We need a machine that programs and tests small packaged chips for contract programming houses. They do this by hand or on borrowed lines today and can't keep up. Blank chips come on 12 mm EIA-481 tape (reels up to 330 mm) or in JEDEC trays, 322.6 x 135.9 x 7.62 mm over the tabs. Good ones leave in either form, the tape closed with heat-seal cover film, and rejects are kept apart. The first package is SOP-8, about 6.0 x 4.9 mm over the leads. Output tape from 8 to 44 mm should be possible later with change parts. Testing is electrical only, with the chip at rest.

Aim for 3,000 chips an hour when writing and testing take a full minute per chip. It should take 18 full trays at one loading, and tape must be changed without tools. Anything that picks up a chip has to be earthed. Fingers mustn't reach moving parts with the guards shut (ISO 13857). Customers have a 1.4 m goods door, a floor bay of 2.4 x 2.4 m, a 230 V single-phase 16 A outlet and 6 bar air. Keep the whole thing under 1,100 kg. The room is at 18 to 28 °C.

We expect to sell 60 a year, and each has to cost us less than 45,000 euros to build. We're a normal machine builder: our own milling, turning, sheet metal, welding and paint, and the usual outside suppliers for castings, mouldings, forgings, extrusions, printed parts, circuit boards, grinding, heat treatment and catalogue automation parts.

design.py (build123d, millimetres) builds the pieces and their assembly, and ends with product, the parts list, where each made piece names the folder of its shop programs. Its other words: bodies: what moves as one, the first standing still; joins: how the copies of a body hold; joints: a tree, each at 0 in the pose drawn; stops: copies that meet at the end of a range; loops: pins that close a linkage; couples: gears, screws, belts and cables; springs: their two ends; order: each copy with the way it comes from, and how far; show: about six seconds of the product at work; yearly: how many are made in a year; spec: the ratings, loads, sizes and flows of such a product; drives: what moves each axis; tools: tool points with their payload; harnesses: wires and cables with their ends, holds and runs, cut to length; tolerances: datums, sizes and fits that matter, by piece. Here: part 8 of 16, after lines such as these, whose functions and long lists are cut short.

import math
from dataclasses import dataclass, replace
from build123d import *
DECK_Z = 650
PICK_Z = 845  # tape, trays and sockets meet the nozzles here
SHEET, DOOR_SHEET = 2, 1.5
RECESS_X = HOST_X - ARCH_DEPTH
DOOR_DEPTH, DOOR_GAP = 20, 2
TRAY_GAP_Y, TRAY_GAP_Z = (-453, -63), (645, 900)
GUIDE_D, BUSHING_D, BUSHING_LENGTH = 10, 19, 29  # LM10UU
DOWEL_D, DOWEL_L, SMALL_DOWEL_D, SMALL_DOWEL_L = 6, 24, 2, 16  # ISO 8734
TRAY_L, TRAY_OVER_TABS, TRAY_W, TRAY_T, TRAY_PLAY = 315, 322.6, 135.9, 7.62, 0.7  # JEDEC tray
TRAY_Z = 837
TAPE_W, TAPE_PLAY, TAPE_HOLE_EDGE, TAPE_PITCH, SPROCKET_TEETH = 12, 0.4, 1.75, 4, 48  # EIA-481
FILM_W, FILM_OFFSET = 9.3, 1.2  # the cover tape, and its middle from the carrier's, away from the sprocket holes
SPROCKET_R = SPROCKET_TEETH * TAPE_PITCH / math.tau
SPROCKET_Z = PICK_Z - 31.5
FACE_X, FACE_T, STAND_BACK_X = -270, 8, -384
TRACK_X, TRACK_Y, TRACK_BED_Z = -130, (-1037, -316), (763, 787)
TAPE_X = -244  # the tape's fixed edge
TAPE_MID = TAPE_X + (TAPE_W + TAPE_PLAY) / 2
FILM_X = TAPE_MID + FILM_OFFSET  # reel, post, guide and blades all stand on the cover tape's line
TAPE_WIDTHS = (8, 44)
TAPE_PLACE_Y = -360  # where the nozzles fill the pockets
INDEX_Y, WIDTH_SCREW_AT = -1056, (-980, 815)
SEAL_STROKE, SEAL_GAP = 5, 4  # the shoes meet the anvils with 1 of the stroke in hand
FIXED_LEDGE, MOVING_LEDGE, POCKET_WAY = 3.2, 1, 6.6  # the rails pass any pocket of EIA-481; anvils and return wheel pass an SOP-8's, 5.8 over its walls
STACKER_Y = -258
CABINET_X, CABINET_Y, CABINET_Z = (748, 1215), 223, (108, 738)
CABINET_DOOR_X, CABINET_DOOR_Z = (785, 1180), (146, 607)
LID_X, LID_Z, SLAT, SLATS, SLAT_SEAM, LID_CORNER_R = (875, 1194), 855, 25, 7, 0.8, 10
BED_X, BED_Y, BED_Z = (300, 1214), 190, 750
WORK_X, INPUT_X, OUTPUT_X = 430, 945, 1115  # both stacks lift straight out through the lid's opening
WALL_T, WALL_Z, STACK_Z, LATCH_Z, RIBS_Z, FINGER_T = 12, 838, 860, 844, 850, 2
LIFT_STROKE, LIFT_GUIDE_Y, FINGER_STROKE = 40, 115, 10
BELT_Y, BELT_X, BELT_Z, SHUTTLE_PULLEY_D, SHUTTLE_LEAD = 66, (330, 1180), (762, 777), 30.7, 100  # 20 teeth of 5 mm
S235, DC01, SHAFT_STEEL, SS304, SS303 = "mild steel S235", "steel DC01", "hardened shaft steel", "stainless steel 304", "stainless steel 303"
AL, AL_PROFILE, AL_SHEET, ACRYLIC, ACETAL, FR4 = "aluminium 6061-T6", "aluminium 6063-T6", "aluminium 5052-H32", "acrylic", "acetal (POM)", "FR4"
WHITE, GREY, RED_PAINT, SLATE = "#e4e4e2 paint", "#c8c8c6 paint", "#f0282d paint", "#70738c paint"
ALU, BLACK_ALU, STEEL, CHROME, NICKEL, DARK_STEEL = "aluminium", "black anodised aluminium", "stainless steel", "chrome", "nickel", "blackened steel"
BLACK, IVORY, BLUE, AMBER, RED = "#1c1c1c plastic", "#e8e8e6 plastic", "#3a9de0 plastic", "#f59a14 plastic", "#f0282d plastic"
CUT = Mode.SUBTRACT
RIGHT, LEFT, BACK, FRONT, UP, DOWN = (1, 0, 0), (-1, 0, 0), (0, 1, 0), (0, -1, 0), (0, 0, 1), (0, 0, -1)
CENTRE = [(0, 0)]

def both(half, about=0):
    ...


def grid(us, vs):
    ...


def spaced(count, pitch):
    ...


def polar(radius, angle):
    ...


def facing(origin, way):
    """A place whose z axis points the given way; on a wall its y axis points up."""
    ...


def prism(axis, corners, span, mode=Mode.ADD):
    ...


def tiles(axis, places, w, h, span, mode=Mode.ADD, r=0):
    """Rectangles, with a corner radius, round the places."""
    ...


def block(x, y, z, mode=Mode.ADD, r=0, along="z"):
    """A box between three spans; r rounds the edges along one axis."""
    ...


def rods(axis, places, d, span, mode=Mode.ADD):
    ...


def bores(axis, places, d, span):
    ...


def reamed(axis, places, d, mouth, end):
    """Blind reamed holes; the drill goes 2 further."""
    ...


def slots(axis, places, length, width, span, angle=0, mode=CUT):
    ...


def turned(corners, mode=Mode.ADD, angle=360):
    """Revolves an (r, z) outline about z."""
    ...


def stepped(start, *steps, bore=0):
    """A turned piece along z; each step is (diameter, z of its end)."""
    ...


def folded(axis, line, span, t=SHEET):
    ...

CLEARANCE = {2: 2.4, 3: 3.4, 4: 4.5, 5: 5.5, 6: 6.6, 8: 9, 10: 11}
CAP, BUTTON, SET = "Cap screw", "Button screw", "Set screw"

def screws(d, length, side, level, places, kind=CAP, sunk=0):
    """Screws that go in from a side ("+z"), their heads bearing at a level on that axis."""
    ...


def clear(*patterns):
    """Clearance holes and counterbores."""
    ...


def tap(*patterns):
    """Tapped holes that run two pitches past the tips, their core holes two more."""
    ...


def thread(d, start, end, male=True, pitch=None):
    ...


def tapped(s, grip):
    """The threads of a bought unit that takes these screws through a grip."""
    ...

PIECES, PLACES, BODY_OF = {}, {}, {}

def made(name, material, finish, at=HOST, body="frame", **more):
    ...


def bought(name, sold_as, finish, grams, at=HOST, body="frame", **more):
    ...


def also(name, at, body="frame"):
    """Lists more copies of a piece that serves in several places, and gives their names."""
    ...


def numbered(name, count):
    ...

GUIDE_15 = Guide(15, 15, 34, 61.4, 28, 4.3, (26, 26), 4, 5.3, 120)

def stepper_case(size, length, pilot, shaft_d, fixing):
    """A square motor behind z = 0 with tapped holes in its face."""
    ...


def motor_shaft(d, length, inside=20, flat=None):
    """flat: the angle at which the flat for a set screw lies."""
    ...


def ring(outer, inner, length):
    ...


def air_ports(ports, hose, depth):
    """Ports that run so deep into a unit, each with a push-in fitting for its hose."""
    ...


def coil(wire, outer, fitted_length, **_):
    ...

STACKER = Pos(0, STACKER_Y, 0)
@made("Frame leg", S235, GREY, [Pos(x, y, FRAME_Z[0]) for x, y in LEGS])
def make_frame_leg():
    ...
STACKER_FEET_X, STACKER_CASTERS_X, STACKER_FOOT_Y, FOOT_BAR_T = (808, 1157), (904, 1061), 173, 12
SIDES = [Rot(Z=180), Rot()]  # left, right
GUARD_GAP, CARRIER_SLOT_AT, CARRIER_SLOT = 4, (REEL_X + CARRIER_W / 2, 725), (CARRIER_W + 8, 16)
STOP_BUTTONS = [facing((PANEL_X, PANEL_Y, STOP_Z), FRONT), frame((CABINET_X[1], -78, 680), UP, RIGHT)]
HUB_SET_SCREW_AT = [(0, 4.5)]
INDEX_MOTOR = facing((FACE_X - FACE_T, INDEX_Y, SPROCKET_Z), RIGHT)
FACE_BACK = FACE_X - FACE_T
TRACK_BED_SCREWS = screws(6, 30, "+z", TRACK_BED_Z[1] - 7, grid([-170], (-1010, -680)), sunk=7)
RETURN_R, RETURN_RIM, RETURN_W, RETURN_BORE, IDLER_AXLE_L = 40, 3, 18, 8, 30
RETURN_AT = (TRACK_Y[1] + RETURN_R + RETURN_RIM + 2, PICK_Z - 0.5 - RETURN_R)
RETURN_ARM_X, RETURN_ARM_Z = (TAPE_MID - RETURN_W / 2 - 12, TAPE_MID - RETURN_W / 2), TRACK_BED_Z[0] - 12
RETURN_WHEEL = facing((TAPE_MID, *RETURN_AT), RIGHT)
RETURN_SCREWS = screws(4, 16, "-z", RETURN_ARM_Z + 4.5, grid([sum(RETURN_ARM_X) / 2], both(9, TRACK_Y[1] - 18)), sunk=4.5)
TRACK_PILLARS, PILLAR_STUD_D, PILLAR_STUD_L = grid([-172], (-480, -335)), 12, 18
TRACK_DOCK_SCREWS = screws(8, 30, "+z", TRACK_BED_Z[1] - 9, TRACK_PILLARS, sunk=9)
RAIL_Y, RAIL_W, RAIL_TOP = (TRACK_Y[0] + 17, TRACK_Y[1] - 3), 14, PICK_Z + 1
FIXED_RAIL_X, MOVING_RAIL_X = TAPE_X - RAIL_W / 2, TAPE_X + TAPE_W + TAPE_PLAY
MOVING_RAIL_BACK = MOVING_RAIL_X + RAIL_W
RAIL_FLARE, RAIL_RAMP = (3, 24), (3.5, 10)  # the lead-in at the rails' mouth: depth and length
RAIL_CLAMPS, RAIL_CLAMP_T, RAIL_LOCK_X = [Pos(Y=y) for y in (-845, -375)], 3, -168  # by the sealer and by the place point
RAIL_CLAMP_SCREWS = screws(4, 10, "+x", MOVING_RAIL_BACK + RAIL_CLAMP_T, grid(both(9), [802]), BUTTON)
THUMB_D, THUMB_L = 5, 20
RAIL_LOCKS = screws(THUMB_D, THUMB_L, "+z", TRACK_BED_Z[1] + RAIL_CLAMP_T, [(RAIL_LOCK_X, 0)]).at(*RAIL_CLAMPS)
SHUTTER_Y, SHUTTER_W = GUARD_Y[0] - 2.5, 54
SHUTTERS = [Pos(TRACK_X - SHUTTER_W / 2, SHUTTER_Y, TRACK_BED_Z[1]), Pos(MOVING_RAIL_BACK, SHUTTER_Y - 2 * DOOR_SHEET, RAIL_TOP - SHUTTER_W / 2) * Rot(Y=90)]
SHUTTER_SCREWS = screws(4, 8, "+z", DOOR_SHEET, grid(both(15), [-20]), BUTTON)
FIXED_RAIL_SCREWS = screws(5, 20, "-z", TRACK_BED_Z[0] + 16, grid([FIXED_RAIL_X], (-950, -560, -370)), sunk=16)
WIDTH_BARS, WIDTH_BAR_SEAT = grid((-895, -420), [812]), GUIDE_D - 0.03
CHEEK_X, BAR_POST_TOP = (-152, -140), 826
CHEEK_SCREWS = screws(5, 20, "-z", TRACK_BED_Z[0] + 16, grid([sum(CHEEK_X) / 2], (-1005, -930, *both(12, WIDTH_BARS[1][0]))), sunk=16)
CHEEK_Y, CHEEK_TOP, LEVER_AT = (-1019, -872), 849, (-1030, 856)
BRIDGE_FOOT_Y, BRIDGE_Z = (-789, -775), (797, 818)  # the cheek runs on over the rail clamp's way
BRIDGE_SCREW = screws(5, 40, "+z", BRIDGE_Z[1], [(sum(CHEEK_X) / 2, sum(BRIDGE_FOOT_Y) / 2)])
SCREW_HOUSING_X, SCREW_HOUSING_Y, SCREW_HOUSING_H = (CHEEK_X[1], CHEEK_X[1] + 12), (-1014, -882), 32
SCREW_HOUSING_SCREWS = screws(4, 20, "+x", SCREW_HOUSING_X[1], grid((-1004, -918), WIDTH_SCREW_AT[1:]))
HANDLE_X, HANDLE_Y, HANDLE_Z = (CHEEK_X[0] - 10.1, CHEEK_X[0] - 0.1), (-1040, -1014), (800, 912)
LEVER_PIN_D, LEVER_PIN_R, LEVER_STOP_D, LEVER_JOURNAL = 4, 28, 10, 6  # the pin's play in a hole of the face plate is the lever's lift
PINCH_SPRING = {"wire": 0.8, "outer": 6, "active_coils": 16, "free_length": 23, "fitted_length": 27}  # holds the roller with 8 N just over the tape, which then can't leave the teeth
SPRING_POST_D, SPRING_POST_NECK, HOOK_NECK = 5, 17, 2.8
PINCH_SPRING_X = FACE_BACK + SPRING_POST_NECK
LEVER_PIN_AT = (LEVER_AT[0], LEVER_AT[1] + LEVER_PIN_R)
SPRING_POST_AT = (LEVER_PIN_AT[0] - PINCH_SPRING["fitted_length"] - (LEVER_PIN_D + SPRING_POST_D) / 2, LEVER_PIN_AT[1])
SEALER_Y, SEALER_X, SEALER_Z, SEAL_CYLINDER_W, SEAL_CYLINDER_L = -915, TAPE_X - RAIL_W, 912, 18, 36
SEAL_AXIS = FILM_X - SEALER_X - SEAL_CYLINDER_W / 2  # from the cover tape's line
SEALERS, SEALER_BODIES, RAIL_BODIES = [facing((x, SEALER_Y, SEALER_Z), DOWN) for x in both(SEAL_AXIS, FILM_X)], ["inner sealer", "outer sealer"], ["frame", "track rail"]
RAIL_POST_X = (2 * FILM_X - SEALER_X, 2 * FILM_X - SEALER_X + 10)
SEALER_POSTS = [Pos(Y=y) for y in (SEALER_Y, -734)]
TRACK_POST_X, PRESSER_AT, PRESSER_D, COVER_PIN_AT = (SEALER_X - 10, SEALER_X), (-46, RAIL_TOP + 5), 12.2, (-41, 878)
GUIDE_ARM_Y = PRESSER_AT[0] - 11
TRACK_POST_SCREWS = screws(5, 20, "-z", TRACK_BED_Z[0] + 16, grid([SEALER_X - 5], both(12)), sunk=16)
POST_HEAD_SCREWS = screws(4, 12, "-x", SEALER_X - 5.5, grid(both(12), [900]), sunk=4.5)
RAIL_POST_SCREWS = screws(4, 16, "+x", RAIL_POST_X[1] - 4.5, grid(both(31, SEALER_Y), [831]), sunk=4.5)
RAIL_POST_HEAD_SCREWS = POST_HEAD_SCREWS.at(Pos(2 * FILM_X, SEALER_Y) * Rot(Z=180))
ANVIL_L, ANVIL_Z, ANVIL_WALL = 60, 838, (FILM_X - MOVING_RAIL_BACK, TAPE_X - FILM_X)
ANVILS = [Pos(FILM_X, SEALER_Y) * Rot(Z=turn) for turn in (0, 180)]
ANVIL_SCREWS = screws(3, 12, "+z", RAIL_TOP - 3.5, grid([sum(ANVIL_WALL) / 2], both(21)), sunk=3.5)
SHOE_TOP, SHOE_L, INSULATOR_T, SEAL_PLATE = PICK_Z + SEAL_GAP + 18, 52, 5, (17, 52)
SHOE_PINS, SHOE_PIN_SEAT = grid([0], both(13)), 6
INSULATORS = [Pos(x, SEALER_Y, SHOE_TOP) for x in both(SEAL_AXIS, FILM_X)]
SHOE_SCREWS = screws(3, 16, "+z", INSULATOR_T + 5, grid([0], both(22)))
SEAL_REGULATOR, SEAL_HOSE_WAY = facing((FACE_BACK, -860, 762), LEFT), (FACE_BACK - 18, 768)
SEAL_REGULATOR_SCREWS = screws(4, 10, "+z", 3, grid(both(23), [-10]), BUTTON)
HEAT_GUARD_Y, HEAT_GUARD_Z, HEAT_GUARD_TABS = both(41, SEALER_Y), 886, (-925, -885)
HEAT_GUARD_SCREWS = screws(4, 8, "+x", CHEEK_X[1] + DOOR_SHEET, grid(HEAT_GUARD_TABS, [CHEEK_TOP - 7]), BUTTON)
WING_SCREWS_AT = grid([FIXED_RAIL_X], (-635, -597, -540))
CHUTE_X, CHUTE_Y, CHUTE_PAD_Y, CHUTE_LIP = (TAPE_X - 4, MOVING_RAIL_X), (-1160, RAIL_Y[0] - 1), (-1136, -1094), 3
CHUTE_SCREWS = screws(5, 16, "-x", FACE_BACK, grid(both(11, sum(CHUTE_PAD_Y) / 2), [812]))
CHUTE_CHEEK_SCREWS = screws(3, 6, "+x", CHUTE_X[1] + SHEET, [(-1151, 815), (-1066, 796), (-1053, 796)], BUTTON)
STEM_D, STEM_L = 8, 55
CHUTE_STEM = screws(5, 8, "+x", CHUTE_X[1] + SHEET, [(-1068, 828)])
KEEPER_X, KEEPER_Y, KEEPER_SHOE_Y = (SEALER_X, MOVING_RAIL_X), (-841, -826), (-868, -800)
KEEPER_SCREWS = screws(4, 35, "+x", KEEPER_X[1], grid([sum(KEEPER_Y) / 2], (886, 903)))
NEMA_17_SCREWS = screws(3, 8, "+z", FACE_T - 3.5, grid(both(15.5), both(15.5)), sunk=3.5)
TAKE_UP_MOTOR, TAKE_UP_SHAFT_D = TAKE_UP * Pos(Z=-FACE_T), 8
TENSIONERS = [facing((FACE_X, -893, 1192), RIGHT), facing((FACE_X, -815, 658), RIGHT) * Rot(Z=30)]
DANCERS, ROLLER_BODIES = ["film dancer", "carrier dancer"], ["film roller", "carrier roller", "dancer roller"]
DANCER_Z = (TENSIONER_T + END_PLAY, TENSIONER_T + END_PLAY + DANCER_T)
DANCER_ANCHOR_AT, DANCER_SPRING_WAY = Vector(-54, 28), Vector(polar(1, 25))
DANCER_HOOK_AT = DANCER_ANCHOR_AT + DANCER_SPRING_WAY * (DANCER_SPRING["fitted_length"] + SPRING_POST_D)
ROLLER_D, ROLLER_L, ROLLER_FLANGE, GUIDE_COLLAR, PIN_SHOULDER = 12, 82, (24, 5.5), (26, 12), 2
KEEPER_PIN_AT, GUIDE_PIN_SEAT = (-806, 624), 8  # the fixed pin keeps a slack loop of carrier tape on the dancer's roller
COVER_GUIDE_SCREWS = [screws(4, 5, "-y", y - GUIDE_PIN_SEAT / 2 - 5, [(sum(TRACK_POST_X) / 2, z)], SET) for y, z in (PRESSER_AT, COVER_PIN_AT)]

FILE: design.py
@made("Track pillar", AL, ALU, [Pos(x, y, DECK_Z) for x, y in TRACK_PILLARS], threads=[thread(PILLAR_STUD_D, -PILLAR_STUD_L, -3)])
def make_track_pillar():
    with BuildPart() as p:
        stepped(-PILLAR_STUD_L, (PILLAR_STUD_D, -3), (9.5, 0), (30, TRACK_BED_Z[0] - DECK_Z))
        bores("x", [(0, 30)], 6, both(15))  # for a tommy bar
        tap(TRACK_DOCK_SCREWS.seen_from(PLACES["Track pillar"][0]))
    return p.part


@made("Track bed", AL, ALU)
def make_track_bed():
    with BuildPart() as p:
        block((FACE_X, TRACK_X), TRACK_Y, TRACK_BED_Z, r=3)
        clear(TRACK_BED_SCREWS, TRACK_DOCK_SCREWS, FIXED_RAIL_SCREWS, CHEEK_SCREWS, TRACK_POST_SCREWS.at(*SEALER_POSTS))
        tap(RETURN_SCREWS, BRIDGE_SCREW, RAIL_LOCKS, SHUTTER_SCREWS.at(SHUTTERS[0]))
    return p.part


@made("Return arm", AL, ALU)
def make_return_arm():
    (y, z), end, bed = RETURN_AT, TRACK_Y[1], TRACK_BED_Z[0]
    with BuildPart() as p:
        prism("x", [(end - 36, bed), (end - 36, RETURN_ARM_Z), (y + 14, RETURN_ARM_Z, 20), (y + 14, z + 14, 13), (y - 14, z + 14, 13), (y - 14, bed, 20)], RETURN_ARM_X)
        bores("x", [RETURN_AT], 6, RETURN_ARM_X)
        clear(RETURN_SCREWS)
    return p.part


@made("Return wheel", ACETAL, BLACK, RETURN_WHEEL, "return wheel")
def make_return_wheel():  # of antistatic stock
    """The empty tape comes along under the bed and turns round it. The rims line the tape up with the track, the shoulders carry its flanges level with the ledges, and its pockets run in the groove."""
    half, track, rim, floor, (near, far) = RETURN_W / 2 - 0.1, (TAPE_W + TAPE_PLAY) / 2, 2 * (RETURN_R + RETURN_RIM), 2 * RETURN_R - 6, both(POCKET_WAY / 2, FILM_OFFSET)
    with BuildPart() as p:
        stepped(-half, (rim, -track), (2 * RETURN_R, near), (floor, far), (2 * RETURN_R, track), (rim, half), (20, half + IDLER_AXLE_L - RETURN_W), bore=RETURN_BORE)
    return p.part


def rail_section(edge, way, foot, ledge):
    """A ledge that carries one flange of the tape, and a wall that guides its edge: tape track, EIA-481."""
    return [(edge + way * RAIL_W, foot), (edge + way * RAIL_W, RAIL_TOP), (edge, RAIL_TOP), (edge, PICK_Z - 0.5), (edge - way * ledge, PICK_Z - 0.5), (edge - way * ledge, foot)]


def rail_flare(edge, way):
    """What is cut from a rail's wall at its mouth, seen from above."""
    depth, (start, end) = 2 * way * RAIL_FLARE[0], both(RAIL_FLARE[1], RAIL_Y[1])
    return [(edge - depth / 2, start - RAIL_FLARE[1]), (edge + depth, end), (edge - 3 * depth, end), (edge - 3 * depth, start - RAIL_FLARE[1])]


RAIL_MOUTH = [(RAIL_Y[1] - 2 * RAIL_RAMP[1], RAIL_TOP + RAIL_RAMP[0]), (RAIL_Y[1] + RAIL_RAMP[1], RAIL_TOP - 2 * RAIL_RAMP[0]), (RAIL_Y[1] + RAIL_RAMP[1], RAIL_TOP + RAIL_RAMP[0])]
ANVIL_SEAT = [(SEALER_Y + side * (ANVIL_L / 2 + 0.1), z) for side, z in ((-1, RAIL_TOP + 2), (-1, ANVIL_Z), (1, ANVIL_Z), (1, RAIL_TOP + 2))]
PRESSER_WAY = [(SEALER_POSTS[1].position.Y + PRESSER_AT[0] + y, z) for y, z in ((-6, RAIL_TOP + 2), (-6, PICK_Z - 0.5), (6, PICK_Z - 0.5), (6, RAIL_TOP + 2))]


def tape_rail(edge, way, foot, ledge):
    prism("y", rail_section(edge, way, foot, ledge), RAIL_Y)
    prism("z", rail_flare(edge, way), (PICK_Z - 0.5, RAIL_TOP), CUT)
    for cut in (RAIL_MOUTH, ANVIL_SEAT):
        prism("x", cut, both(RAIL_W, edge), CUT)


@made("Anvil", SS304, STEEL, ANVILS, RAIL_BODIES)
def make_anvil():
    """A length of each rail under its blade. The ledge reaches 0.5 past the blade, to the pockets' way; each tape has its pair."""
    (back, wall), tip, ledge = ANVIL_WALL, -POCKET_WAY / 2, PICK_Z - 0.5
    with BuildPart() as p:
        prism("y", [(back, ANVIL_Z), (back, RAIL_TOP), (wall, RAIL_TOP), (wall, ledge), (tip, ledge), (tip, ANVIL_Z)], both(ANVIL_L / 2))
        clear(ANVIL_SCREWS)
    return p.part


@made("Fixed tape rail", SS304, STEEL)
def make_fixed_tape_rail():
    with BuildPart() as p:
        tape_rail(TAPE_X, -1, TRACK_BED_Z[1], FIXED_LEDGE)
        bores("x", WIDTH_BARS, WIDTH_BAR_SEAT, both(RAIL_W, TAPE_X))
        tap(FIXED_RAIL_SCREWS, ANVIL_SCREWS.at(ANVILS[0]), screws(3, 6, "+z", RAIL_TOP, WING_SCREWS_AT))
    return p.part


WIDTH_SCREW = facing((CHEEK_X[0], *WIDTH_SCREW_AT), RIGHT)
RAIL_STEM = screws(5, 8, "+x", MOVING_RAIL_BACK, [(-805, 838)])
KNOB_STEMS, KNOB_BODIES = [*RAIL_STEM.seats, *CHUTE_STEM.seats], ["track rail", "frame"]


@made("Moving tape rail", SS304, STEEL, body="track rail", threads=[thread(8, (MOVING_RAIL_X - 1, *WIDTH_SCREW_AT), (MOVING_RAIL_BACK, *WIDTH_SCREW_AT), male=False)])
def make_moving_tape_rail():
    with BuildPart() as p:
        tape_rail(MOVING_RAIL_X, 1, TRACK_BED_Z[1] + 5, MOVING_LEDGE)
        prism("x", PRESSER_WAY, both(RAIL_W, MOVING_RAIL_X), CUT)  # the wall passes under the presser as the track closes
        bores("x", WIDTH_BARS, BUSHING_D, both(RAIL_W, MOVING_RAIL_X))
        bores("x", [WIDTH_SCREW_AT], 8, both(RAIL_W, MOVING_RAIL_X))
        tap(RAIL_STEM, ANVIL_SCREWS.at(ANVILS[1]), RAIL_POST_SCREWS, SHUTTER_SCREWS.at(SHUTTERS[1]), RAIL_CLAMP_SCREWS.at(*RAIL_CLAMPS))
    return p.part


WIDTH_RANGE = (TAPE_WIDTHS[0] - TAPE_W, TAPE_WIDTHS[1] - TAPE_W)


@made("Width bar", SHAFT_STEEL, STEEL, [facing((TAPE_X - RAIL_W, *at), RIGHT) for at in WIDTH_BARS])
def make_width_bar():
    with BuildPart() as p:
        stepped(0, (GUIDE_D, CHEEK_X[1] - TAPE_X + RAIL_W))
        chamfer(p.edges().filter_by(GeomType.CIRCLE), 0.5)
    return p.part


WIDTH_STOP_T = (CHEEK_X[0] - TAPE_X - FIXED_LEDGE - BUSHING_LENGTH - WIDTH_RANGE[1] + WIDTH_RANGE[0]) / 4  # one ring at the narrow end, three at the wide
WIDTH_STOPS = [facing((x, *WIDTH_BARS[0]), RIGHT) for x in (TAPE_X + FIXED_LEDGE, *[CHEEK_X[0] - n * WIDTH_STOP_T for n in (3, 2, 1)])]
RAIL_BUSHINGS = also("Ball bushing", [facing((TAPE_X + FIXED_LEDGE + WIDTH_STOP_T - WIDTH_RANGE[0], *at), RIGHT) for at in WIDTH_BARS], "track rail")


@made("Width stop", ACETAL, BLACK, WIDTH_STOPS)
def make_width_stop():
    return ring(16, GUIDE_D - 0.04, WIDTH_STOP_T)


@bought("Knob stem", "stainless round spacer 8 x 55, M5 male and female", CHROME, 20, KNOB_STEMS, KNOB_BODIES, threads=[thread(5, -8, 0), thread(5, STEM_L, STEM_L - 10, male=False)])
def make_knob_stem():
    """One is the moving rail's handle; the other clamps the exit chute's cheek beside the sprocket."""
    with BuildPart() as p:
        stepped(-8, (5, 0), (11, 3), (STEM_D, STEM_L))
        bores("z", CENTRE, 5, (STEM_L - 10, STEM_L))
    return p.part

@bought("Guide knob", "fluted knob 18 with screw M5 x 8", BLACK, 6, [place * Pos(Z=STEM_L) for place in KNOB_STEMS], KNOB_BODIES, threads=[thread(5, -8, 0)])
def make_guide_knob():
    with BuildPart() as p:
        turned([(0, -8), (2.5, -8), (2.5, 0), (5, 0), (5, 3), (9, 3), (9, 12), (8, 13), (3, 13), (3, 12), (0, 12)])
        bores("z", [polar(10, angle) for angle in range(0, 360, 36)], 3.5, (3, 13))
    return p.part


@made("Rail clamp", SS304, STEEL, RAIL_CLAMPS, "track rail")
def make_rail_clamp():
    """A slotted foot of the moving rail. Once the width is set, a thumb screw clamps it on the bed."""
    bed, (narrow, wide) = TRACK_BED_Z[1], WIDTH_RANGE
    with BuildPart() as p:
        folded("y", [(MOVING_RAIL_BACK, bed + 23), (MOVING_RAIL_BACK, bed), (RAIL_LOCK_X + 15, bed)], both(16), RAIL_CLAMP_T)
        slots("z", [(RAIL_LOCK_X - (narrow + wide) / 2, 0)], wide - narrow + 8, CLEARANCE[RAIL_LOCKS.d], both(5, bed))
        clear(RAIL_CLAMP_SCREWS)
    return p.part


LOCK_SCREWS = also("Thumb screw", [seat * Pos(Z=-THUMB_L) for seat in RAIL_LOCKS.seats], numbered("rail lock", 2))


@made("Track shutter", SS304, STEEL, SHUTTERS, RAIL_BODIES)
def make_track_shutter():
    """One stands on the bed, and one slides past it on the moving rail. They close the feeder guard's opening beside the track at every tape width."""
    with BuildPart() as p:
        folded("x", [(-28, 0), (0, 0), (0, BAR_POST_TOP + 2 * GUARD_GAP - TRACK_BED_Z[1])], both(SHUTTER_W / 2), DOOR_SHEET)
        clear(SHUTTER_SCREWS)
    return p.part


@made("Track cheek", AL, ALU)
def make_track_cheek():
    (front, back), foot, (y, z), (near, far), (under, over) = CHEEK_Y, TRACK_BED_Z[1], LEVER_AT, BRIDGE_FOOT_Y, BRIDGE_Z
    bridge = [(back, foot), (back, under, 4.5), (near, under, 4.5), (near, foot), (far, foot), (far, over, 2), (back, over, 5)]
    ear = [(y + 13, CHEEK_TOP, 5), (y + 13, z + 13, 12), (y - 13, z + 13, 12), (y - 13, z - 13, 12), (front, z - 13, 5)]
    with BuildPart() as p:
        prism("x", [(front, foot), *bridge, (back, CHEEK_TOP, 3), *ear], CHEEK_X)
        bores("x", [WIDTH_BARS[0]], GUIDE_D + 0.05, CHEEK_X)
        bores("x", [WIDTH_SCREW_AT], 8.5, CHEEK_X)
        bores("x", [LEVER_AT], ROLLER_D, CHEEK_X)
        clear(BRIDGE_SCREW)
        tap(CHEEK_SCREWS, HEAT_GUARD_SCREWS, replace(SCREW_HOUSING_SCREWS, length=24))
    return p.part


@made("Screw housing", AL, CHROME)
def make_screw_housing():
    """The width screw's bearing. It also caps the width bar."""
    with BuildPart() as p:
        block(SCREW_HOUSING_X, SCREW_HOUSING_Y, both(SCREW_HOUSING_H / 2, WIDTH_SCREW_AT[1]), r=8, along="x")
        bores("x", [WIDTH_SCREW_AT], 8, SCREW_HOUSING_X)
        bores("x", [WIDTH_BARS[0]], 6, SCREW_HOUSING_X)  # for a drift
        clear(SCREW_HOUSING_SCREWS)
    return p.part


@made("Bar post", AL, ALU)
def make_bar_post():
    with BuildPart() as p:
        block(CHEEK_X, both(20, WIDTH_BARS[1][0]), (TRACK_BED_Z[1], BAR_POST_TOP))
        bores("x", [WIDTH_BARS[1]], GUIDE_D + 0.05, CHEEK_X)
        tap(CHEEK_SCREWS)
    return p.part


WIDTH_SCREW_TIP = MOVING_RAIL_X + WIDTH_RANGE[0] - 2 - CHEEK_X[0]
KNOB_SEAT = SCREW_HOUSING_X[1] - CHEEK_X[0] + 0.1
KNOB_SET_SCREW_AT = [(0, KNOB_SEAT + 4)]
KNOB_SET_SCREW = screws(4, 5, "+y", 9, KNOB_SET_SCREW_AT, SET)


@made("Width screw", SS303, STEEL, WIDTH_SCREW, "width knob", threads=[thread(8, WIDTH_SCREW_TIP, -8)])
def make_width_screw():
    with BuildPart() as p:
        stepped(WIDTH_SCREW_TIP, (8, -8), (6, -5), (14, 0), (7.96, 38))
    return p.part


@made("Width knob", AL, ALU, WIDTH_SCREW, "width knob")
def make_width_knob():
    with BuildPart() as p:
        turned([(9, KNOB_SEAT), (9, 32), (18, 32, 1), (18, 48, 2), (0, 48), (0, KNOB_SEAT)])
        reamed("z", CENTRE, 8, KNOB_SEAT, 39)
        bores("y", KNOB_SET_SCREW_AT, 4, (0, 10))
        bores("z", grid([0], both(11)), 3, (32, 48))  # for a pin key
    return p.part


PINCH_AT = (INDEX_Y, SPROCKET_Z + SPROCKET_R + 8.5)
LEVER_X = (TAPE_X + 9, TAPE_X + 17)
LEVER_LIFT = round(math.degrees((LEVER_STOP_D - LEVER_PIN_D) / LEVER_PIN_R))
LEVER_SET_SCREW = screws(3, 5, "-z", LEVER_AT[1] - LEVER_JOURNAL / 2 - 5, [(sum(LEVER_X) / 2, LEVER_AT[0])], SET)
HANDLE_SET_SCREW = screws(4, 5, "+y", LEVER_AT[0] + ROLLER_D / 2 + 5, [(sum(HANDLE_X) / 2, LEVER_AT[1])], SET)


@made("Lever shaft", SS303, CHROME, facing((CHEEK_X[1], *LEVER_AT), LEFT), "pinch lever")
def make_lever_shaft():
    with BuildPart() as p:
        stepped(-GUIDE_COLLAR[1] - 2, (ROLLER_D - 0.06, CHEEK_X[1] - HANDLE_X[0] + 2), (8, CHEEK_X[1] - LEVER_X[1]), (LEVER_JOURNAL - 0.03, CHEEK_X[1] - LEVER_X[0]))
        chamfer(p.edges().sort_by(Axis.Z)[0], 0.5)
    return p.part


@made("Lift handle", AL, ALU, body="pinch lever")
def make_lift_handle():
    """Pushed back, it lifts the pinch roller off the sprocket, to thread the tape."""
    (front, back), (low, high) = HANDLE_Y, HANDLE_Z
    with BuildPart() as p:
        prism("x", [(front, high, 12), (front, low + 25, 40), (front + 6, low, 6), (back - 4, low, 6), (back, low + 25, 40), (back, high, 12)], HANDLE_X)
        bores("x", [LEVER_AT], ROLLER_D, HANDLE_X)
        bores("y", [(sum(HANDLE_X) / 2, LEVER_AT[1])], HANDLE_SET_SCREW.d, (LEVER_AT[0], back))
    return p.part


@made("Pinch lever", AL, ALU, body="pinch lever")
def make_pinch_lever():
    y, z = LEVER_AT
    placed = lambda corners: [(y + u, z + v, *radius) for u, v, *radius in corners]
    toe = [(-6, 9, 4), (-32, 2, 4), (-32, -8, 4), (12, -8, 5)]  # it carries the roller
    with BuildPart() as p:
        prism("x", placed([*toe, (16, 12, 5), (34, 12, 4), (36, 3, 3), (46, 3, 3), (46, 44, 10), (36, 57, 6), (3, 57, 6), (-13, 43, 6)]), LEVER_X)
        prism("x", placed([(-3, 52, 3), (39, 52, 3), (8, 26, 3)]), (LEVER_X[1] - 3, LEVER_X[1]), CUT)
        bores("x", placed([(7, 47), (21, 47), (10, 36)]), 3.5, LEVER_X)
        bores("x", placed([(32, 26)]), 8, LEVER_X)
        bores("x", [LEVER_AT], LEVER_JOURNAL, LEVER_X)
        bores("x", [PINCH_AT], 5, LEVER_X)
        bores("x", [LEVER_PIN_AT], LEVER_PIN_D, LEVER_X)
        bores("z", [(sum(LEVER_X) / 2, y)], LEVER_SET_SCREW.d, (z - 8, z))
    return p.part


@made("Lever pin", SS303, STEEL, facing((LEVER_X[1], *LEVER_PIN_AT), LEFT), "pinch lever")
def make_lever_pin():
    r, neck, seat, end = LEVER_PIN_D / 2, LEVER_X[1] - PINCH_SPRING_X, LEVER_X[1] - LEVER_X[0], LEVER_X[1] - FACE_X + 5
    with BuildPart() as p:
        turned([(0, 0), (r - 0.5, 0), (r - 0.015, 0.5), (r - 0.015, seat), (r, seat + 1), (r, end - 0.5), (r - 0.5, end), (0, end)])
        turned([(HOOK_NECK / 2, neck - 0.6), (2 * r, neck - 0.6), (2 * r, neck + 0.6), (HOOK_NECK / 2, neck + 0.6)], CUT)  # for the spring's hook
    return p.part


@bought("Spring post", "grooved pin with neck 5 x 20, DIN 1469", STEEL, 2, facing((FACE_BACK, *SPRING_POST_AT), RIGHT))
def make_spring_post():
    neck = SPRING_POST_NECK
    with BuildPart() as p:
        stepped(0, (SPRING_POST_D + 0.04, FACE_T), (SPRING_POST_D, neck - 0.6), (HOOK_NECK, neck + 0.6), (SPRING_POST_D, 20))
    return p.part


DANCER_ANCHORS, DANCER_HOOKS = [also("Spring post", [place * Pos(at.X, at.Y, DANCER_Z[0]) for place in TENSIONERS], body) for at, body in ((DANCER_ANCHOR_AT, "frame"), (DANCER_HOOK_AT, DANCERS))]


@made("Pinch spring", "spring steel", STEEL, facing((PINCH_SPRING_X, SPRING_POST_AT[0] + SPRING_POST_D / 2, SPRING_POST_AT[1]), BACK))
def make_pinch_spring():
    return coil(**PINCH_SPRING)


@bought("Pinch roller", "urethane-tyred track roller 16 x 5 on a stud of 5", DARK_STEEL, 9, facing((LEVER_X[0], *PINCH_AT), LEFT), "pinch lever")
def make_pinch_roller():
    with BuildPart() as p:
        stepped(-8, (4.97, 0), (8, 0.5), (16, 5.5))
    return p.part


def chute_outline(lip=0, hump=()):
    nose, back = CHUTE_Y
    return [(back, 790, 2), (back, 831 + lip, 2), *hump, (-1080, 830.5 + lip, 8), (nose, 824 + lip, 9), (nose, 804, 9), (-1105, 790, 30)]


@made("Exit chute", AL, ALU)
def make_exit_chute():
    """A tongue a little wider than the tape, on a pad. Its hump carries the pockets over the sprocket, and its slope leads them to the take-up reel."""
    with BuildPart() as p:
        prism("x", chute_outline(hump=[(INDEX_Y + 22, 831, 8), (INDEX_Y, 846, 24)]), CHUTE_X)
        block((FACE_X, TAPE_X + 3.5), (INDEX_Y - 35, CHUTE_Y[1]), both(40, SPROCKET_Z), CUT)  # the sprocket runs behind this wall
        block((FACE_X, CHUTE_X[0]), CHUTE_PAD_Y, both(11, 812), r=8, along="x")
        bores("x", [(INDEX_Y, SPROCKET_Z)], 5.2, CHUTE_X)  # steadies the shaft when a hand leans on its knob
        tap(CHUTE_SCREWS, CHUTE_CHEEK_SCREWS, replace(CHUTE_STEM, length=12))
    return p.part


@made("Chute cheek", SS304, STEEL)
def make_chute_cheek():
    """Its lip guides the tape's outer edge. For wider tapes it stands on spacers."""
    thick = (CHUTE_X[1], CHUTE_X[1] + SHEET)
    with BuildPart() as p:
        prism("x", chute_outline(CHUTE_LIP), thick)
        bores("x", [(INDEX_Y, SPROCKET_Z)], 7, thick)
        clear(CHUTE_CHEEK_SCREWS, CHUTE_STEM)
    return p.part


@made("Index knob", SS303, CHROME, INDEX_MOTOR * Pos(Z=49), "index rotor")
def make_index_knob():
    with BuildPart() as p:
        turned([(0, 0), (7, 0), (7, 9), (5, 11), (5, 24), (8, 24, 1), (8, 42, 2), (0, 42)])
        reamed("z", CENTRE, 5, 0, 11)
        bores("y", HUB_SET_SCREW_AT, 3, (0, 8))
    return p.part


INDEX_STEPPER, TAKE_UP_GEAR_MOTOR = "stepper motor size 42, 24 V, 0.45 N m, long shaft, with encoder", "torque gear motor size 42 with slip clutch, 24 V 10 W, 0.3 N m"


@bought("Index motor case", INDEX_STEPPER, DARK_STEEL, 390, INDEX_MOTOR, threads=tapped(NEMA_17_SCREWS, FACE_T - 3.5))
def make_index_motor_case():
    return stepper_case(42, 66, 22, 5, NEMA_17_SCREWS)


@bought("Index motor shaft", INDEX_STEPPER, STEEL, 12, INDEX_MOTOR, "index rotor")
def make_index_motor_shaft():
    return motor_shaft(5, 58, flat=90)


@bought("Take-up motor case", TAKE_UP_GEAR_MOTOR, DARK_STEEL, 510, TAKE_UP_MOTOR, threads=tapped(NEMA_17_SCREWS, FACE_T - 3.5))
def make_take_up_motor_case():
    return stepper_case(42, 92, 22, TAKE_UP_SHAFT_D, NEMA_17_SCREWS)


@bought("Take-up motor shaft", TAKE_UP_GEAR_MOTOR, STEEL, 7, TAKE_UP_MOTOR, "take-up")
def make_take_up_motor_shaft():
    return motor_shaft(TAKE_UP_SHAFT_D, 26, flat=90)


@made("Track post", AL, ALU, SEALER_POSTS[0])
def make_track_post():
    with BuildPart() as p:
        wide, step = HEAT_GUARD_Y[1] - SEALER_Y, HEAT_GUARD_Z  # it closes the heat guard's far side
        half = [(wide, TRACK_BED_Z[1]), (wide, step, 3), (20, step, 6), (20, SEALER_Z)]
        near, far = [y - SEALER_Y for y in KEEPER_Y]
        upright = [(far, TRACK_BED_Z[1]), (far, SEALER_Z - 2, 2), (near, SEALER_Z - 2, 2), (near, RAIL_TOP, 7), (wide, RAIL_TOP, 7)]  # for the film keeper; hoses and leads pass before it
        prism("x", upright + half[1:] + [(-y, *rest) for y, *rest in half[::-1]], TRACK_POST_X)
        clear(POST_HEAD_SCREWS)
        tap(TRACK_POST_SCREWS, replace(KEEPER_SCREWS, length=40).seen_from(SEALER_POSTS[0]))
    return p.part


@made("Film keeper", AL, ALU)
def make_film_keeper():
    """Its shoe lies 0.2 over the rails, and keeps the loose film on the pockets between the presser and the sealer."""
    (near, far), (toe, heel), sole = KEEPER_Y, KEEPER_SHOE_Y, RAIL_TOP + 0.2
    with BuildPart() as p:
        prism("x", [(toe, sole), (heel - 8, sole, 10), (heel, sole + 3), (heel, sole + 6), (far, sole + 6, 7), (far, SEALER_Z - 2, 2), (near, SEALER_Z - 2, 2), (near, sole + 6, 7), (toe, sole + 6)], KEEPER_X)
        clear(KEEPER_SCREWS)
    return p.part


@bought("Keeper screw", "knurled screw M4 x 35 with a slim head 8 x 16", DARK_STEEL, 9, list(KEEPER_SCREWS.seats), threads=[thread(KEEPER_SCREWS.d, -KEEPER_SCREWS.length, 0)])
def make_keeper_screw():
    with BuildPart() as p:
        stepped(-KEEPER_SCREWS.length, (KEEPER_SCREWS.d, 0), (8, 2), (6.5, 7), (8, 16))
    return p.part


@made("Rail post", AL, ALU, body="track rail")
def make_rail_post():
    """It carries the outer sealing head on the moving rail, and walls the hot shoes in between the heat guard's skirts."""
    wide, step, foot = HEAT_GUARD_Y[1] - SEALER_Y - DOOR_SHEET - 1, HEAT_GUARD_Z - DOOR_SHEET - 1, WIDTH_BARS[0][1] + 12
    half = [(wide, foot), (wide, step, 3), (20, step, 6), (20, SEALER_Z)]
    with BuildPart() as p:
        prism("x", [(SEALER_Y + side * y, *rest) for side in (1, -1) for y, *rest in half[::side]], (MOVING_RAIL_BACK, RAIL_POST_X[1]))
        block((MOVING_RAIL_BACK, RAIL_POST_X[0]), HEAT_GUARD_Y, (RAIL_TOP, SEALER_Z), CUT)
        clear(RAIL_POST_SCREWS, RAIL_POST_HEAD_SCREWS)
    return p.part


@made("Camera post", AL, ALU, SEALER_POSTS[1])
def make_camera_post():
    """Its arm holds the cover tape's guide, and the presser that lays the film on the filled pockets."""
    low = PRESSER_AT[1] - 11
    with BuildPart() as p:
        edge = [(20, TRACK_BED_Z[1]), (20, SEALER_Z), (GUIDE_ARM_Y, SEALER_Z, 3), (GUIDE_ARM_Y, low, 8), (-20, low, 7), (-20, TRACK_BED_Z[1])]
        prism("x", edge, TRACK_POST_X)
        bores("x", [PRESSER_AT, COVER_PIN_AT], GUIDE_PIN_SEAT, TRACK_POST_X)
        for y, z in (PRESSER_AT, COVER_PIN_AT):
            bores("y", [(sum(TRACK_POST_X) / 2, z)], COVER_GUIDE_SCREWS[0].d, (GUIDE_ARM_Y, y))
        clear(POST_HEAD_SCREWS)
        tap(TRACK_POST_SCREWS)
    return p.part


SEAL_CYLINDER = "guided air cylinder, bore 12, stroke 5, spring return"
SEAL_CYLINDER_SCREWS = POST_HEAD_SCREWS.at(SEALER_POSTS[0]).seen_from(SEALERS[0]).at(*SIDES)
SEAL_PORT = facing((0, -SEAL_CYLINDER_L / 2, 7.5), FRONT)
SEAL_REGULATOR_PORTS = [facing((16, 6, 18), RIGHT), *[facing((-16, 6, z), LEFT) for z in (25, 11)]]  # from the valve, and to each cylinder


@bought("Seal regulator", "miniature regulator with gauge, back-flow valve and two outlets, 0.1 to 0.6 MPa", ALU, 110, SEAL_REGULATOR)
def make_seal_regulator():
    """It sets the peel strength: 0.2 to 0.6 MPa give 17 to 62 N, or 0.6 to 2.2 MPa, on each seam."""
    with BuildPart() as p:
        tiles("z", CENTRE, 58, 32, (0, 3), r=3)
        tiles("z", CENTRE, 32, 32, (0, 33), r=2)
        rods("y", [(0, 18)], 24, (16, 46))  # knob
        rods("z", CENTRE, 27, (33, 45))  # gauge
        air_ports(SEAL_REGULATOR_PORTS, 4, 17)
        bores("z", [(0, 6)], 4, (9, 27))
        clear(SEAL_REGULATOR_SCREWS)
    return p.part


@bought("Seal cylinder", SEAL_CYLINDER, ALU, 65, SEALERS, RAIL_BODIES, threads=tapped(SEAL_CYLINDER_SCREWS, 5.5))
def make_seal_cylinder():
    with BuildPart() as p:
        tiles("z", CENTRE, SEAL_CYLINDER_W, SEAL_CYLINDER_L, (0, 32), r=2)
        bores("z", CENTRE, 12, (8, 14 + SEAL_STROKE))
        tiles("z", CENTRE, 7.04, 7.04, (8, 32), CUT)
        air_ports([SEAL_PORT], 4, SEAL_CYLINDER_L / 2)
        bores("y", [(0, 13 + SEAL_STROKE)], 1.5, (-20, 0))  # the spring side breathes
        tap(SEAL_CYLINDER_SCREWS)
    return p.part


@bought("Seal piston", SEAL_CYLINDER, STEEL, 35, SEALERS, SEALER_BODIES)
def make_seal_piston():
    end = SEALER_Z - SHOE_TOP - INSULATOR_T
    with BuildPart() as p:
        stepped(8, (11.9, 14))
        tiles("z", CENTRE, 7, 7, (8, end))
        tiles("z", CENTRE, *SEAL_PLATE, (end - 5, end), r=3)
        slots("z", SHOE_PINS, SMALL_DOWEL_D + 0.6, SMALL_DOWEL_D + 0.04, (end - 5, end), 90)  # they set the shoe across the tape, and let it grow along it
        clear(SHOE_SCREWS.at(INSULATORS[0]).seen_from(SEALERS[0]))
    return p.part


SHOES = [Pos(FILM_X, SEALER_Y, PICK_Z + SEAL_GAP) * side for side in SIDES]
BLADE_X, BLADE_W, BLADE_ROOT, BLADE_Z = 4.1, 0.6, 0.5, -0.5  # just inside the cover tape's edges, clear of the sprocket holes
SHOE_X, HEATER_AT = (2.5, 18.5), (6.8, 12.5)  # the shoes are 1 apart on the narrowest tape
HEATER_SET_SCREW = screws(3, 5, "+x", HEATER_AT[0] + 8, [(0, HEATER_AT[1])], SET)


@made("Shoe insulator", "PEEK", "#b9a583 plastic", INSULATORS, SEALER_BODIES)
def make_shoe_insulator():  # it keeps the shoe's heat from the cylinder's seals
    with BuildPart() as p:
        tiles("z", CENTRE, *SEAL_PLATE, (0, INSULATOR_T), r=3)
        slots("z", CENTRE, 19, 10, (0, INSULATOR_T), 90)
        bores("z", SHOE_PINS, SMALL_DOWEL_D + 0.4, (0, INSULATOR_T))
        clear(SHOE_SCREWS)
    return p.part


SHOE_DOWELS = also("Small dowel pin", [place * Pos(x, y, -SHOE_PIN_SEAT) for place in INSULATORS for x, y in SHOE_PINS], SEALER_BODIES)


@made("Sealing shoe", "tool steel H13", DARK_STEEL, SHOES, SEALER_BODIES)
def make_sealing_shoe(stock=0, root=BLADE_ROOT):
    """One for each edge of the cover tape, with its own cylinder, heater and controller. Stock is left on the blade for grinding."""
    with BuildPart() as p:
        block(SHOE_X, both(SHOE_L / 2), (3, 18))
        slots("z", [(BLADE_X, 0)], 48, BLADE_W, (BLADE_Z - stock, 3), 90, Mode.ADD)
        if root:
            fillet([edge for wire in p.faces().filter_by(Plane.XY).group_by(Axis.Z)[1][0].inner_wires() for edge in wire.edges()], root)
        bores("y", [HEATER_AT], 6, both(SHOE_L / 2))
        bores("x", [(0, HEATER_AT[1])], HEATER_SET_SCREW.d, (HEATER_AT[0], SHOE_X[1]))
        reamed("z", [(SEAL_AXIS, y) for _, y in SHOE_PINS], SMALL_DOWEL_D, 18, 18 - SHOE_PIN_SEAT - 1)
        tap(SHOE_SCREWS.at(INSULATORS[1]).seen_from(SHOES[1]))
    return p.part


@bought("Cartridge heater", "cartridge heater 6 x 50, 24 V 80 W, with thermocouple and thermal fuse", STEEL, 10, [SHOES[1] * facing((x, SHOE_L / 2, HEATER_AT[1]), FRONT) for x in both(HEATER_AT[0])], SEALER_BODIES)
def make_cartridge_heater():
    return motor_shaft(5.97, 50, 0)


@made("Heat guard", SS304, WHITE)
def make_heat_guard():
    """A hood over the shoes. The track post and the rail post close its sides; between them its skirts end 5 over the rails, 15 from the shoes."""
    side, far, top, (front, back), low, bend = CHEEK_X[1] + DOOR_SHEET, SEALER_X + 1, HEAT_GUARD_Z, HEAT_GUARD_Y, CHEEK_TOP + 2, 2 * DOOR_SHEET
    leads = PICK_Z + SEAL_GAP / 2 + HEATER_AT[1]
    with BuildPart() as p:
        folded("y", [(side, CHEEK_TOP - 13), (side, top), (far, top)], (front + bend, back - bend), DOOR_SHEET)
        folded("x", [(back, low), (back, top), (front, top), (front, low)], (far, side - bend), DOOR_SHEET)
        block((side - 19, side - bend), both(2, front), (CHEEK_TOP, top - 16), CUT)
        slots("y", [(x - 222, low + 16) for x in spaced(9, 7)], 24, 4.5, both(2, front), 90)  # the shoes are watched through these
        block(both(2, side), both(13, sum(HEAT_GUARD_TABS) / 2), (CHEEK_TOP - 20, low), CUT, r=2, along="x")
        block(both(2, side), (front - 5, HEAT_GUARD_TABS[0] - 7), (CHEEK_TOP - 20, low), CUT, r=2, along="x")
        block((far - 5, RAIL_POST_X[1] + WIDTH_RANGE[1] + 2), both(24, SEALER_Y), both(2, top), CUT, r=3)  # round the cylinders
        block((FILM_X - 14, FILM_X + 14 + WIDTH_RANGE[1]), both(2, back), both(3, leads), CUT, r=2, along="y")  # the heaters' leads
        block(both(2, MOVING_RAIL_BACK), both(2, back), (low, leads), CUT)
        clear(HEAT_GUARD_SCREWS)
    return p.part


TAPE_CAMERA = "inspection camera with red ring light, 12 V 3 W"
TAPE_CAMERA_AT, LENS_D, RING_LIGHT_D, RING_LIGHT_Z = [(TAPE_MID, 0)], 10, 36, (866, 889)


@bought("Tape camera", TAPE_CAMERA, CHROME, 60, SEALER_POSTS[1], threads=tapped(POST_HEAD_SCREWS, 5.5))
def make_tape_camera():
    low, top = RING_LIGHT_Z
    with BuildPart() as p:
        block((SEALER_X, SEALER_X + 10), both(17), (top, 906), r=2, along="x")
        prism("z", [(SEALER_X, -12), (TAPE_MID + 12, -12, 11), (TAPE_MID + 12, 12, 11), (SEALER_X, 12)], (top, top + 4))
        rods("z", TAPE_CAMERA_AT, LENS_D, (low - 10, top + 8))
        rods("z", TAPE_CAMERA_AT, 6, (top, 912))
        bores("z", TAPE_CAMERA_AT, LENS_D - 3, (low - 10, low - 8))
        tap(POST_HEAD_SCREWS)
    return p.part


@bought("Ring light", TAPE_CAMERA, "#b86a62 plastic", 30, SEALER_POSTS[1] * Pos(*TAPE_CAMERA_AT[0]))
def make_ring_light():
    (low, top), r = RING_LIGHT_Z, RING_LIGHT_D / 2
    with BuildPart() as p:
        turned([(LENS_D / 2, top), (LENS_D / 2, low + 10), (r - 3, low), (r, low), (r, top, 2)])
        bores("z", [polar(r + 1, angle) for angle in range(0, 360, 30)], 4, (low + 4, top))  # cooling flutes
    return p.part


@made("Pocket cover", SS304, STEEL)
def make_pocket_cover():
    """It keeps the chips in their pockets from the place point to the presser. The camera's window is narrower than a chip."""
    camera = SEALER_POSTS[1].position.Y
    with BuildPart() as p:
        block((SEALER_X + 0.5, TAPE_X + TAPE_W), (camera + PRESSER_AT[0] + 5.5, TAPE_PLACE_Y - 12), (RAIL_TOP, RAIL_TOP + 1), r=2)
        tiles("z", [(FILM_X, camera)], 4, 9, both(2, RAIL_TOP), CUT, r=1)
        bores("z", WING_SCREWS_AT, CLEARANCE[3], both(2, RAIL_TOP))
    return p.part


@bought("Wing screw", "wing screw M3 x 6", CHROME, 3, [Pos(x, y, RAIL_TOP + 1) * Rot(Z=45) for x, y in WING_SCREWS_AT], threads=[thread(3, -6, 0)])
def make_wing_screw():
    with BuildPart() as p:
        stepped(-6, (3, 0), (7, 3), (4, 9))
        prism("y", [(0, 6), (9, 15), (7, 17), (0, 11), (-7, 17), (-9, 15)], both(0.8))
    return p.part


# ================================================================ tray stacker
CABINET_INSIDE = (CABINET_X[0] + SHEET, CABINET_X[1] - SHEET)
CABINET_R, CABINET_FLOOR_T, TOP_BAR_T = 20, 4, 6
BED_SCREWS = screws(5, 12, "+z", BED_Z - 6.5, grid((830, 1135), both(167)), sunk=6.5)
BED_DOCK_SCREWS = screws(8, 110, "+z", BED_Z - 4, grid([470], both(172)), sunk=4)
COVER_SCREWS = screws(4, 8, "+z", CABINET_Z[1] + SHEET, grid((822, 1022), both(212)), BUTTON)
TRAY_TUNNEL_X, TRAY_TUNNEL_Z = (RECESS_X + 3, CABINET_X[0]), (TRAY_GAP_Z[0] + 3, TRAY_GAP_Z[1] - 3)
TRAY_TUNNEL_Y = BED_Y + DOOR_SHEET
TRAY_TUNNEL_SCREWS = [screws(4, 10, way + "y", sign * TRAY_TUNNEL_Y, grid((688, 712), [BED_Z - 6]), BUTTON) for way, sign in (("-", -1), ("+", 1))]
END_WINDOW = (400, 198, 940)  # width, height, middle
RIB_T = 6
RIB_X = (LID_X[0] + 3, LID_X[1] - 3 - RIB_T)
LID_OPEN = 100
LID_STOP = (-42, -24)  # the front lower edge of the lugs' tabs, from the pivot
STACKS, LIFTS = [Pos(X=x) for x in (INPUT_X, OUTPUT_X)], ["input lift", "output lift"]
WALL_X = (842, 1203)
WALL_SCREWS = screws(5, 16, "-z", CABINET_Z[1] + 5.5, grid(both(150, sum(WALL_X) / 2), both(BED_Y - WALL_T / 2)), sunk=5.5)
SHUTTLE_RAIL, SHUTTLE_RAIL_LENGTH = Pos((WORK_X + OUTPUT_X) / 2, 0, BED_Z), 760
SHUTTLE_RAIL_SCREWS = GUIDE_15.rail_screws(SHUTTLE_RAIL_LENGTH, 20)
SHUTTLE, SHUTTLE_PLATE_Z = Pos(WORK_X, 0, BED_Z), (TRAY_Z - 8 - BED_Z, TRAY_Z - BED_Z)
SHUTTLE_GRIP = SHUTTLE_PLATE_Z[1] - 4.5 - GUIDE_15.top
SHUTTLE_SCREWS = GUIDE_15.block_screws(60, SHUTTLE_GRIP, 4.5)
BELT_T, BELT_PITCH, BELT_TAKE_UP = 2, 5, 4
BELT_RUN = (BELT_Y - SHUTTLE_PULLEY_D / 2 - BELT_T, BELT_Y - SHUTTLE_PULLEY_D / 2)
BELT_CLAMP_SCREWS = screws(4, 16, "+y", BELT_RUN[1] + 6, grid(both(12), [BELT_Z[1] + 8 - BED_Z]))
SHUTTLE_MOTOR = Pos(BELT_X[1], BELT_Y, CABINET_Z[1])
NEMA_23_SCREWS = screws(4, 12, "+z", 7.5, grid(both(23.57), both(23.57)), sunk=4.5)
SHUTTLE_MOTOR_HOLES = [tuple(seat.position)[:2] for seat in NEMA_23_SCREWS.at(SHUTTLE_MOTOR).seats]
LIFT_GUIDES = grid([0], both(LIFT_GUIDE_Y))
UNDER_BED = facing((0, 0, CABINET_Z[1]), DOWN)
LIFT_ROD_END, LIFT_TOP = 160, TRAY_Z - 9  # the raised yoke leaves 28 under its actuator, and can't crush a finger
LIFT_SCREWS = screws(4, 16, "+z", 6, grid([0], both(28)))
YOKE_Z = (CABINET_Z[1] - LIFT_ROD_END - 12, CABINET_Z[1] - LIFT_ROD_END)

YOKE_SCREWS = screws(5, 20, "-z", YOKE_Z[0], CENTRE + LIFT_GUIDES)
BLADE_SEAT = -LIFT_STROKE - 12  # where a blade sits on its bar, from its top
BLADE_SCREW = screws(5, 16, "+z", -LIFT_STROKE - 5.5, CENTRE, sunk=5.5)
STACK_GUIDE_X = (TRAY_W + TRAY_PLAY) / 2 + 5
STACK_GUIDES = [[stack * side * Pos(X=x) for side in SIDES for x in both(STACK_GUIDE_X)] for stack in STACKS]
STACK_GUIDE_SCREWS = screws(5, 16, "+y", BED_Y + 4.5, [(0, WALL_Z - 20)], sunk=5.5)
FINGER_UNITS, FINGERS = [STACKS[0] * side * Pos(0, BED_Y - WALL_T / 2, WALL_Z) for side in SIDES], ["front fingers", "rear fingers"]
FINGER_CYLINDER_SCREWS = screws(4, 12, "+z", 5, grid(both(22), [0]))
FINGER_SCREWS = screws(3, 6, "+z", STACK_Z - WALL_Z, grid(both(8), [12]), BUTTON)
LATCH_UNITS, LATCHES, LATCH_OPEN = [STACKS[1] * side * Pos(0, BED_Y, LATCH_Z) for side in SIDES], ["front latch", "rear latch"], 30


def in_stacker(*places):
    return [STACKER * place for place in places]


def on_stacks(*places):
    return [STACKER * stack * place for stack in STACKS for place in places]


@made("Cabinet shell", DC01, WHITE, STACKER)
def make_cabinet_shell():
    (left, right), half = CABINET_X, CABINET_Y
    with BuildPart() as p:
        folded("z", [(left, -half), (right, -half, CABINET_R), (right, half, CABINET_R), (left, half)], CABINET_Z)
        block((CABINET_DOOR_X[0] - DOOR_GAP, CABINET_DOOR_X[1] + DOOR_GAP), both(3, -half), (CABINET_DOOR_Z[0] - DOOR_GAP, CABINET_DOOR_Z[1] + 7), CUT)
        bores("x", [(STOP_BUTTONS[1].position.Y - STACKER_Y, STOP_BUTTONS[1].position.Z)], 22.3, both(3, right))
    return p.part


@made("Cabinet wall", DC01, WHITE, STACKER)
def make_cabinet_wall():
    """The middle of its top is folded out toward the host, as the tray tunnel's floor."""
    thick, floor = (CABINET_X[0], CABINET_INSIDE[0]), TRAY_TUNNEL_Z[0] + SHEET
    with BuildPart() as p:
        block(thick, both(CABINET_Y - SHEET), CABINET_Z)
        block(thick, both(TRAY_TUNNEL_Y + SHEET), (floor - 3 * SHEET, CABINET_Z[1]), CUT)
        folded("y", [(thick[1], CABINET_Z[0]), (thick[1], floor), (TRAY_TUNNEL_X[0], floor)], both(TRAY_TUNNEL_Y))
    return p.part


@made("Cabinet base", S235, WHITE, STACKER)
def make_cabinet_base():
    (left, right), half = CABINET_INSIDE, CABINET_Y - SHEET
    with BuildPart() as p:
        prism("z", [(left, -half), (right, -half, CABINET_R - SHEET), (right, half, CABINET_R - SHEET), (left, half)], (CABINET_Z[0], CABINET_Z[0] + CABINET_FLOOR_T))
        bores("z", grid(STACKER_FEET_X, both(STACKER_FOOT_Y)), 18, both(10, CABINET_Z[0]))
        tap(STEPPER_DRIVE_SCREWS.at(STEPPER_DRIVES[1]).seen_from(STACKER))
    return p.part
